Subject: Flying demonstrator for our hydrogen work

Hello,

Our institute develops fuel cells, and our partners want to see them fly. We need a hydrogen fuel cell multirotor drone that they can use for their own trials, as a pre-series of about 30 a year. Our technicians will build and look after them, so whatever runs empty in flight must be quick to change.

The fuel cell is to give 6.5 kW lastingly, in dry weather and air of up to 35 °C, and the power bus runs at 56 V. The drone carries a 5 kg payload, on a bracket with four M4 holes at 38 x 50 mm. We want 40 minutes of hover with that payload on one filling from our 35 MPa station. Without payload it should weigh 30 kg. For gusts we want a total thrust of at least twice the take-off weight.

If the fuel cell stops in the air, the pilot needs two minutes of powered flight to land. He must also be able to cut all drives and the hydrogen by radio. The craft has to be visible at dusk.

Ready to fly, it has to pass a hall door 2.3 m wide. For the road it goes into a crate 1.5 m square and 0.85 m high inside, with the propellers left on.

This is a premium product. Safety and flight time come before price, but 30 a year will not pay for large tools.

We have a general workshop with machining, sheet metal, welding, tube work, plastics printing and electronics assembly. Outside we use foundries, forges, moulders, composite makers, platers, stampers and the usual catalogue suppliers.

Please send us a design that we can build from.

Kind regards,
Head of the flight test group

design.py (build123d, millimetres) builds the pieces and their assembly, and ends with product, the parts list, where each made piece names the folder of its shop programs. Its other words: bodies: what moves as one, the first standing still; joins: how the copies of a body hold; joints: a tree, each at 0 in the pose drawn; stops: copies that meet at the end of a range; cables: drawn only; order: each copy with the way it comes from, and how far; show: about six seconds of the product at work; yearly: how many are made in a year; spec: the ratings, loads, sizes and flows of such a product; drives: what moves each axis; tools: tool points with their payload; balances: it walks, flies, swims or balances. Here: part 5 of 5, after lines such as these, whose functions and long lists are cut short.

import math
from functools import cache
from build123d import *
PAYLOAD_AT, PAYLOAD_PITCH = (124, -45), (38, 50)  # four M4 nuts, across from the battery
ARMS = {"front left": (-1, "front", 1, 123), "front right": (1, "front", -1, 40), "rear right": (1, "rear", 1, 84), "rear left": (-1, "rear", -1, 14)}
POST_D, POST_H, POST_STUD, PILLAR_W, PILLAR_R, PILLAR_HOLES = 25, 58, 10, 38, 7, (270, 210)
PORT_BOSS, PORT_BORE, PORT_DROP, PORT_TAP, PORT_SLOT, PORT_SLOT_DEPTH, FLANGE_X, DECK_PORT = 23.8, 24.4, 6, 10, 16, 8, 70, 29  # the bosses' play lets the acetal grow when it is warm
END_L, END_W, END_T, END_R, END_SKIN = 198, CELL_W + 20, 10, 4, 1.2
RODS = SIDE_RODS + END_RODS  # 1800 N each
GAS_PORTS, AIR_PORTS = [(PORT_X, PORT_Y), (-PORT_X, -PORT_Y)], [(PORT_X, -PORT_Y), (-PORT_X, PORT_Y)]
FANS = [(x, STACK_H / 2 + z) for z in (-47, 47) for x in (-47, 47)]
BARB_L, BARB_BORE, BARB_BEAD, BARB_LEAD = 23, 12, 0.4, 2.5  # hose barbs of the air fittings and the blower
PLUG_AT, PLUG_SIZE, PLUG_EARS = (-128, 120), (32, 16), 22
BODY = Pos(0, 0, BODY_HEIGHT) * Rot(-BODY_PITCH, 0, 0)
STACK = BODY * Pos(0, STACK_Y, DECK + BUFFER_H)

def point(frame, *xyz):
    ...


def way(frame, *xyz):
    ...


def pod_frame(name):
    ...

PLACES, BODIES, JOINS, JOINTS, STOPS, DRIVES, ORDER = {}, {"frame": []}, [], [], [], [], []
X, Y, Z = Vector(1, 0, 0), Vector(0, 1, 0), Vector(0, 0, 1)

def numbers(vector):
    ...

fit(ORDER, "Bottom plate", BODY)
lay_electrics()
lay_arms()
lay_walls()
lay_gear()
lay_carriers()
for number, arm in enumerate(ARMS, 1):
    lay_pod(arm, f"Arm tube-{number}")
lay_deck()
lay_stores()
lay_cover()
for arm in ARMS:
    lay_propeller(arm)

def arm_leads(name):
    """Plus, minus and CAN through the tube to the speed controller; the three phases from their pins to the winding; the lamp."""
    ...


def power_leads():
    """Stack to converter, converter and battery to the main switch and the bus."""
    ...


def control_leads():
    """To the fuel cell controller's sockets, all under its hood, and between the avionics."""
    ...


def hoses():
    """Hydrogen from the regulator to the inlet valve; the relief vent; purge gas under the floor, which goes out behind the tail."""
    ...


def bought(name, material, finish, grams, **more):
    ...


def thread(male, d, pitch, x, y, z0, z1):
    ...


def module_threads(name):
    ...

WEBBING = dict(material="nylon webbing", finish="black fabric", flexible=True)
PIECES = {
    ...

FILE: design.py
    "Current sensor": bought("Hall current sensor 500 A both ways, 5 V, with bolt terminals", "plastic", "black plastic", 35, threads=module_threads("sensor")),
    "Auxiliary converter": bought("DC converter 36 to 60 V in with a 20 A fuse, 24 V 300 W and 5 V 25 W out, and a fused bus tap", "potted aluminium", "aluminium", 210, threads=module_threads("auxiliary")),
    "Battery socket": bought("keyed anti-spark battery connector 250 A, 400 A for 30 s, with four signal pins", "plastic", "#e0a020 plastic", 45, threads=[thread(False, 4, 0.7, x, 0, 0, 7) for x in (-PLUG_EARS, PLUG_EARS)]),
    "Flight controller": bought("flight controller 5 V with inertial sensors, barometer, compass and CAN", "aluminium", "#e06a1c paint", 90),
    "Radio and satellite receiver": bought("radio link and satellite receiver 5 V, with a stop relay", "aluminium", "dark grey paint", 70),
    "Foam pad": bought("double-sided damping foam pad 60 x 30 x 3", "foam", "grey foam", 1),
    "Stop button": bought("latching stop button 16 mm, normally closed", "plastic", "red plastic", 16, threads=[thread(True, 16, 1, 0, 0, 0, -12)]),
    "Stop button nut": bought("panel nut M16 x 1", "brass", "nickel", 4, threads=[thread(False, 16, 1, 0, 0, 0, 4)]),
    "Grommet": bought("rubber grommet for an 18 hole in 2 mm sheet", "rubber", "black rubber", 1),
    "Small grommet": bought("rubber grommet for an 11 hole in 2.5 mm sheet", "rubber", "black rubber", 0.4),
    "Slot grommet": bought("oval rubber grommet for a 120 x 26 slot in 2 mm sheet", "rubber", "black rubber", 4),
    "Lead sleeve": bought("insulating bush 8 x 5.5 x 9", "nylon", "black plastic", 0.3),
    "Phase pin": bought("gold-plated bullet pin 5.5 mm, 150 A, for 6 mm2", "brass", "gold", 2.5),
    "Light lug": bought("crimp lug 6 mm2, M5", "copper", "tin", 4),
    "Heavy lug": bought("crimp lug 16 mm2, M5", "copper", "tin", 8),
    "Post antenna": bought("helical satellite antenna 25 x 58, M10 x 0.75 stud", "plastic", "black plastic", 22, threads=[thread(True, POST_STUD, 0.75, 0, 0, 0, -10)]),
    "Outer whip antenna": bought("whip antenna 2.4 GHz, M6 stud", "plastic", "black plastic", 12, threads=[thread(True, 6, 1, 0, 0, 0, 8)]),
    "Inner whip antenna": bought("whip antenna 900 MHz, M6 stud", "plastic", "black plastic", 12, threads=[thread(True, 6, 1, 0, 0, 0, 8)]),
    "Front foot": bought("ribbed rubber sleeve for 25 tube, 60 long", "rubber", "black rubber", 15, flexible=True),
    "Rear foot": bought("ribbed rubber sleeve for 25 tube, 65 long", "rubber", "black rubber", 16, flexible=True),
    "Cylinder strap": {"bought": "buckled webbing strap 25 x 900", "grams": 30, **WEBBING},
    "Battery strap": {"bought": "buckled webbing strap 22 x 1100", "grams": 32, **WEBBING},
    "Battery end strap": {"bought": "hook-and-loop strap 22 x 800", "grams": 20, **WEBBING},
    "Converter strap": {"bought": "hook-and-loop strap 22 x 500", "grams": 12, **WEBBING},
}
PIECES["Upper end plate"]["threads"] = [thread(False, 4, 0.7, x, y, 0, END_T) for x, y in RODS]
SPIN = {f"{name} rotor": ARMS[name][2] for name in ARMS}
FOLD = [f"{name} blade {k}" for name in ARMS for k in (1, 2)]

product = {
    "name": "Hydrogen fuel cell quadcopter",
    "yearly": 30,
    "pieces": PIECES,
    "bodies": BODIES,
    "joins": JOINS,
    "joints": JOINTS,
    "stops": STOPS,
    "drives": DRIVES,
    "tools": [{"on": "Bottom plate-1", "at": numbers(point(BODY, *PAYLOAD_AT, 0)), "payload_kg": 5}],
    "balances": True,
    # Stack, 45 V and 145 A at 6.5 kW (60 V idle; 41 V and 159 A with worn cells, which are then replaced): two 16 mm2 silicone leads from the collectors to the buck-boost converter, which has the fuse. Hover with the payload takes 6.2 kW, without it 5.1.
    #   The four fans take 130 W/K from it: it stands 32 K over the air at full power.
    # Converter: it draws no more from the stack than the fuel cell controller allows by CAN, and gives 56 V and 112 A at most, of which 9 A go to the auxiliaries.
    #   It lowers its voltage until the current sensor in the battery's lead reads no more than 16 A of charge (2 C), or less if the pack asks for it. It also feeds its own fan.
    # Bus, 48 to 56 V, 112 A steady and 480 A for seconds (all rotors at their peak): converter plus, and battery plus (16 mm2, 400 A) behind plug, current sensor and 300 A fuse,
    #   meet at the 500 A main switch, which feeds the plus bar by two 16 mm2 leads; both minus leads end on the minus bar.
    #   The stop button, and the receiver's stop relay from the pilot's transmitter, each open the main switch: that cuts all drives and shuts the cylinder's and the stack's valves.
    # Each rotor: speed controller (80 A, 150 A peak) on two 6 mm2 leads from the bars, CAN lead from the flight controller, three 6 mm2 phase leads on bullet pins,
    #   12 V lead to its lamp board. No brake and no encoder: the angle comes from the phase currents. Its branch has no fuse, so that none can stop a sound rotor.
    # Auxiliary converter, with its fuse, on two 6 mm2 leads from the bars: 5 A from the bus to the blower's driver, 24 V 11 A to the fuel cell controller, 5 V 5 A to flight controller and receiver.
    # Fuel cell controller: four fans (24 V 2.6 A, each on a 4 A fuse, PWM, speed), shut-off (0.25 A), inlet and purge valve (0.13 A) on a 1 A fuse, blower PWM and speed, tank pressure, stack thermistor, leak sensors under the roof and in the duct,
    #   converter enable, and CAN to the cell monitor (60 cell voltages), the converter (stack voltage and current), battery, main switch and flight controller. Six coaxial leads run from the antennas to the receiver.
    # A lead with several cores is drawn as one, and the three hydrogen hoses stand in this list too (purge and relief vent end in the open)
    "cables": [*power_leads(), *[cable for name in ARMS for cable in arm_leads(name)], *control_leads(), *hoses()],
    "order": ORDER,
    "show": [{"move": {blade: 90 for blade in FOLD}, "seconds": 0.8},
             {"move": {blade: 0 for blade in FOLD}, "seconds": 0.8},
             {"light": True, "seconds": 0.4},
             {"move": {**{rotor: 1800 * sense for rotor, sense in SPIN.items()}, **{f"fan {k + 1}": 2160 for k in range(len(FANS))}, "converter fan": 2160}, "seconds": 4, "steady": True}],
    "spec": {"grams": 30000, "volts": 56, "watts": 6500,
             "loads": [{"on": f"Propeller hub-{k}", "newtons": 265, "way": numbers(way(pod_frame(name), Z))} for k, name in enumerate(ARMS, 1)],
             "flows": [{"of": "hydrogen", "bar": 0.6, "bore": 3, **{mouth: numbers(point(STACK, *at, -PORT_DROP - 20)) for mouth, at in zip(("in", "out"), GAS_PORTS)}},
                       {"of": "air", "bar": 0.15, "bore": BARB_BORE, **{mouth: numbers(point(STACK, *at, -PORT_DROP - 2)) for mouth, at in zip(("in", "out"), AIR_PORTS)}}]},
}
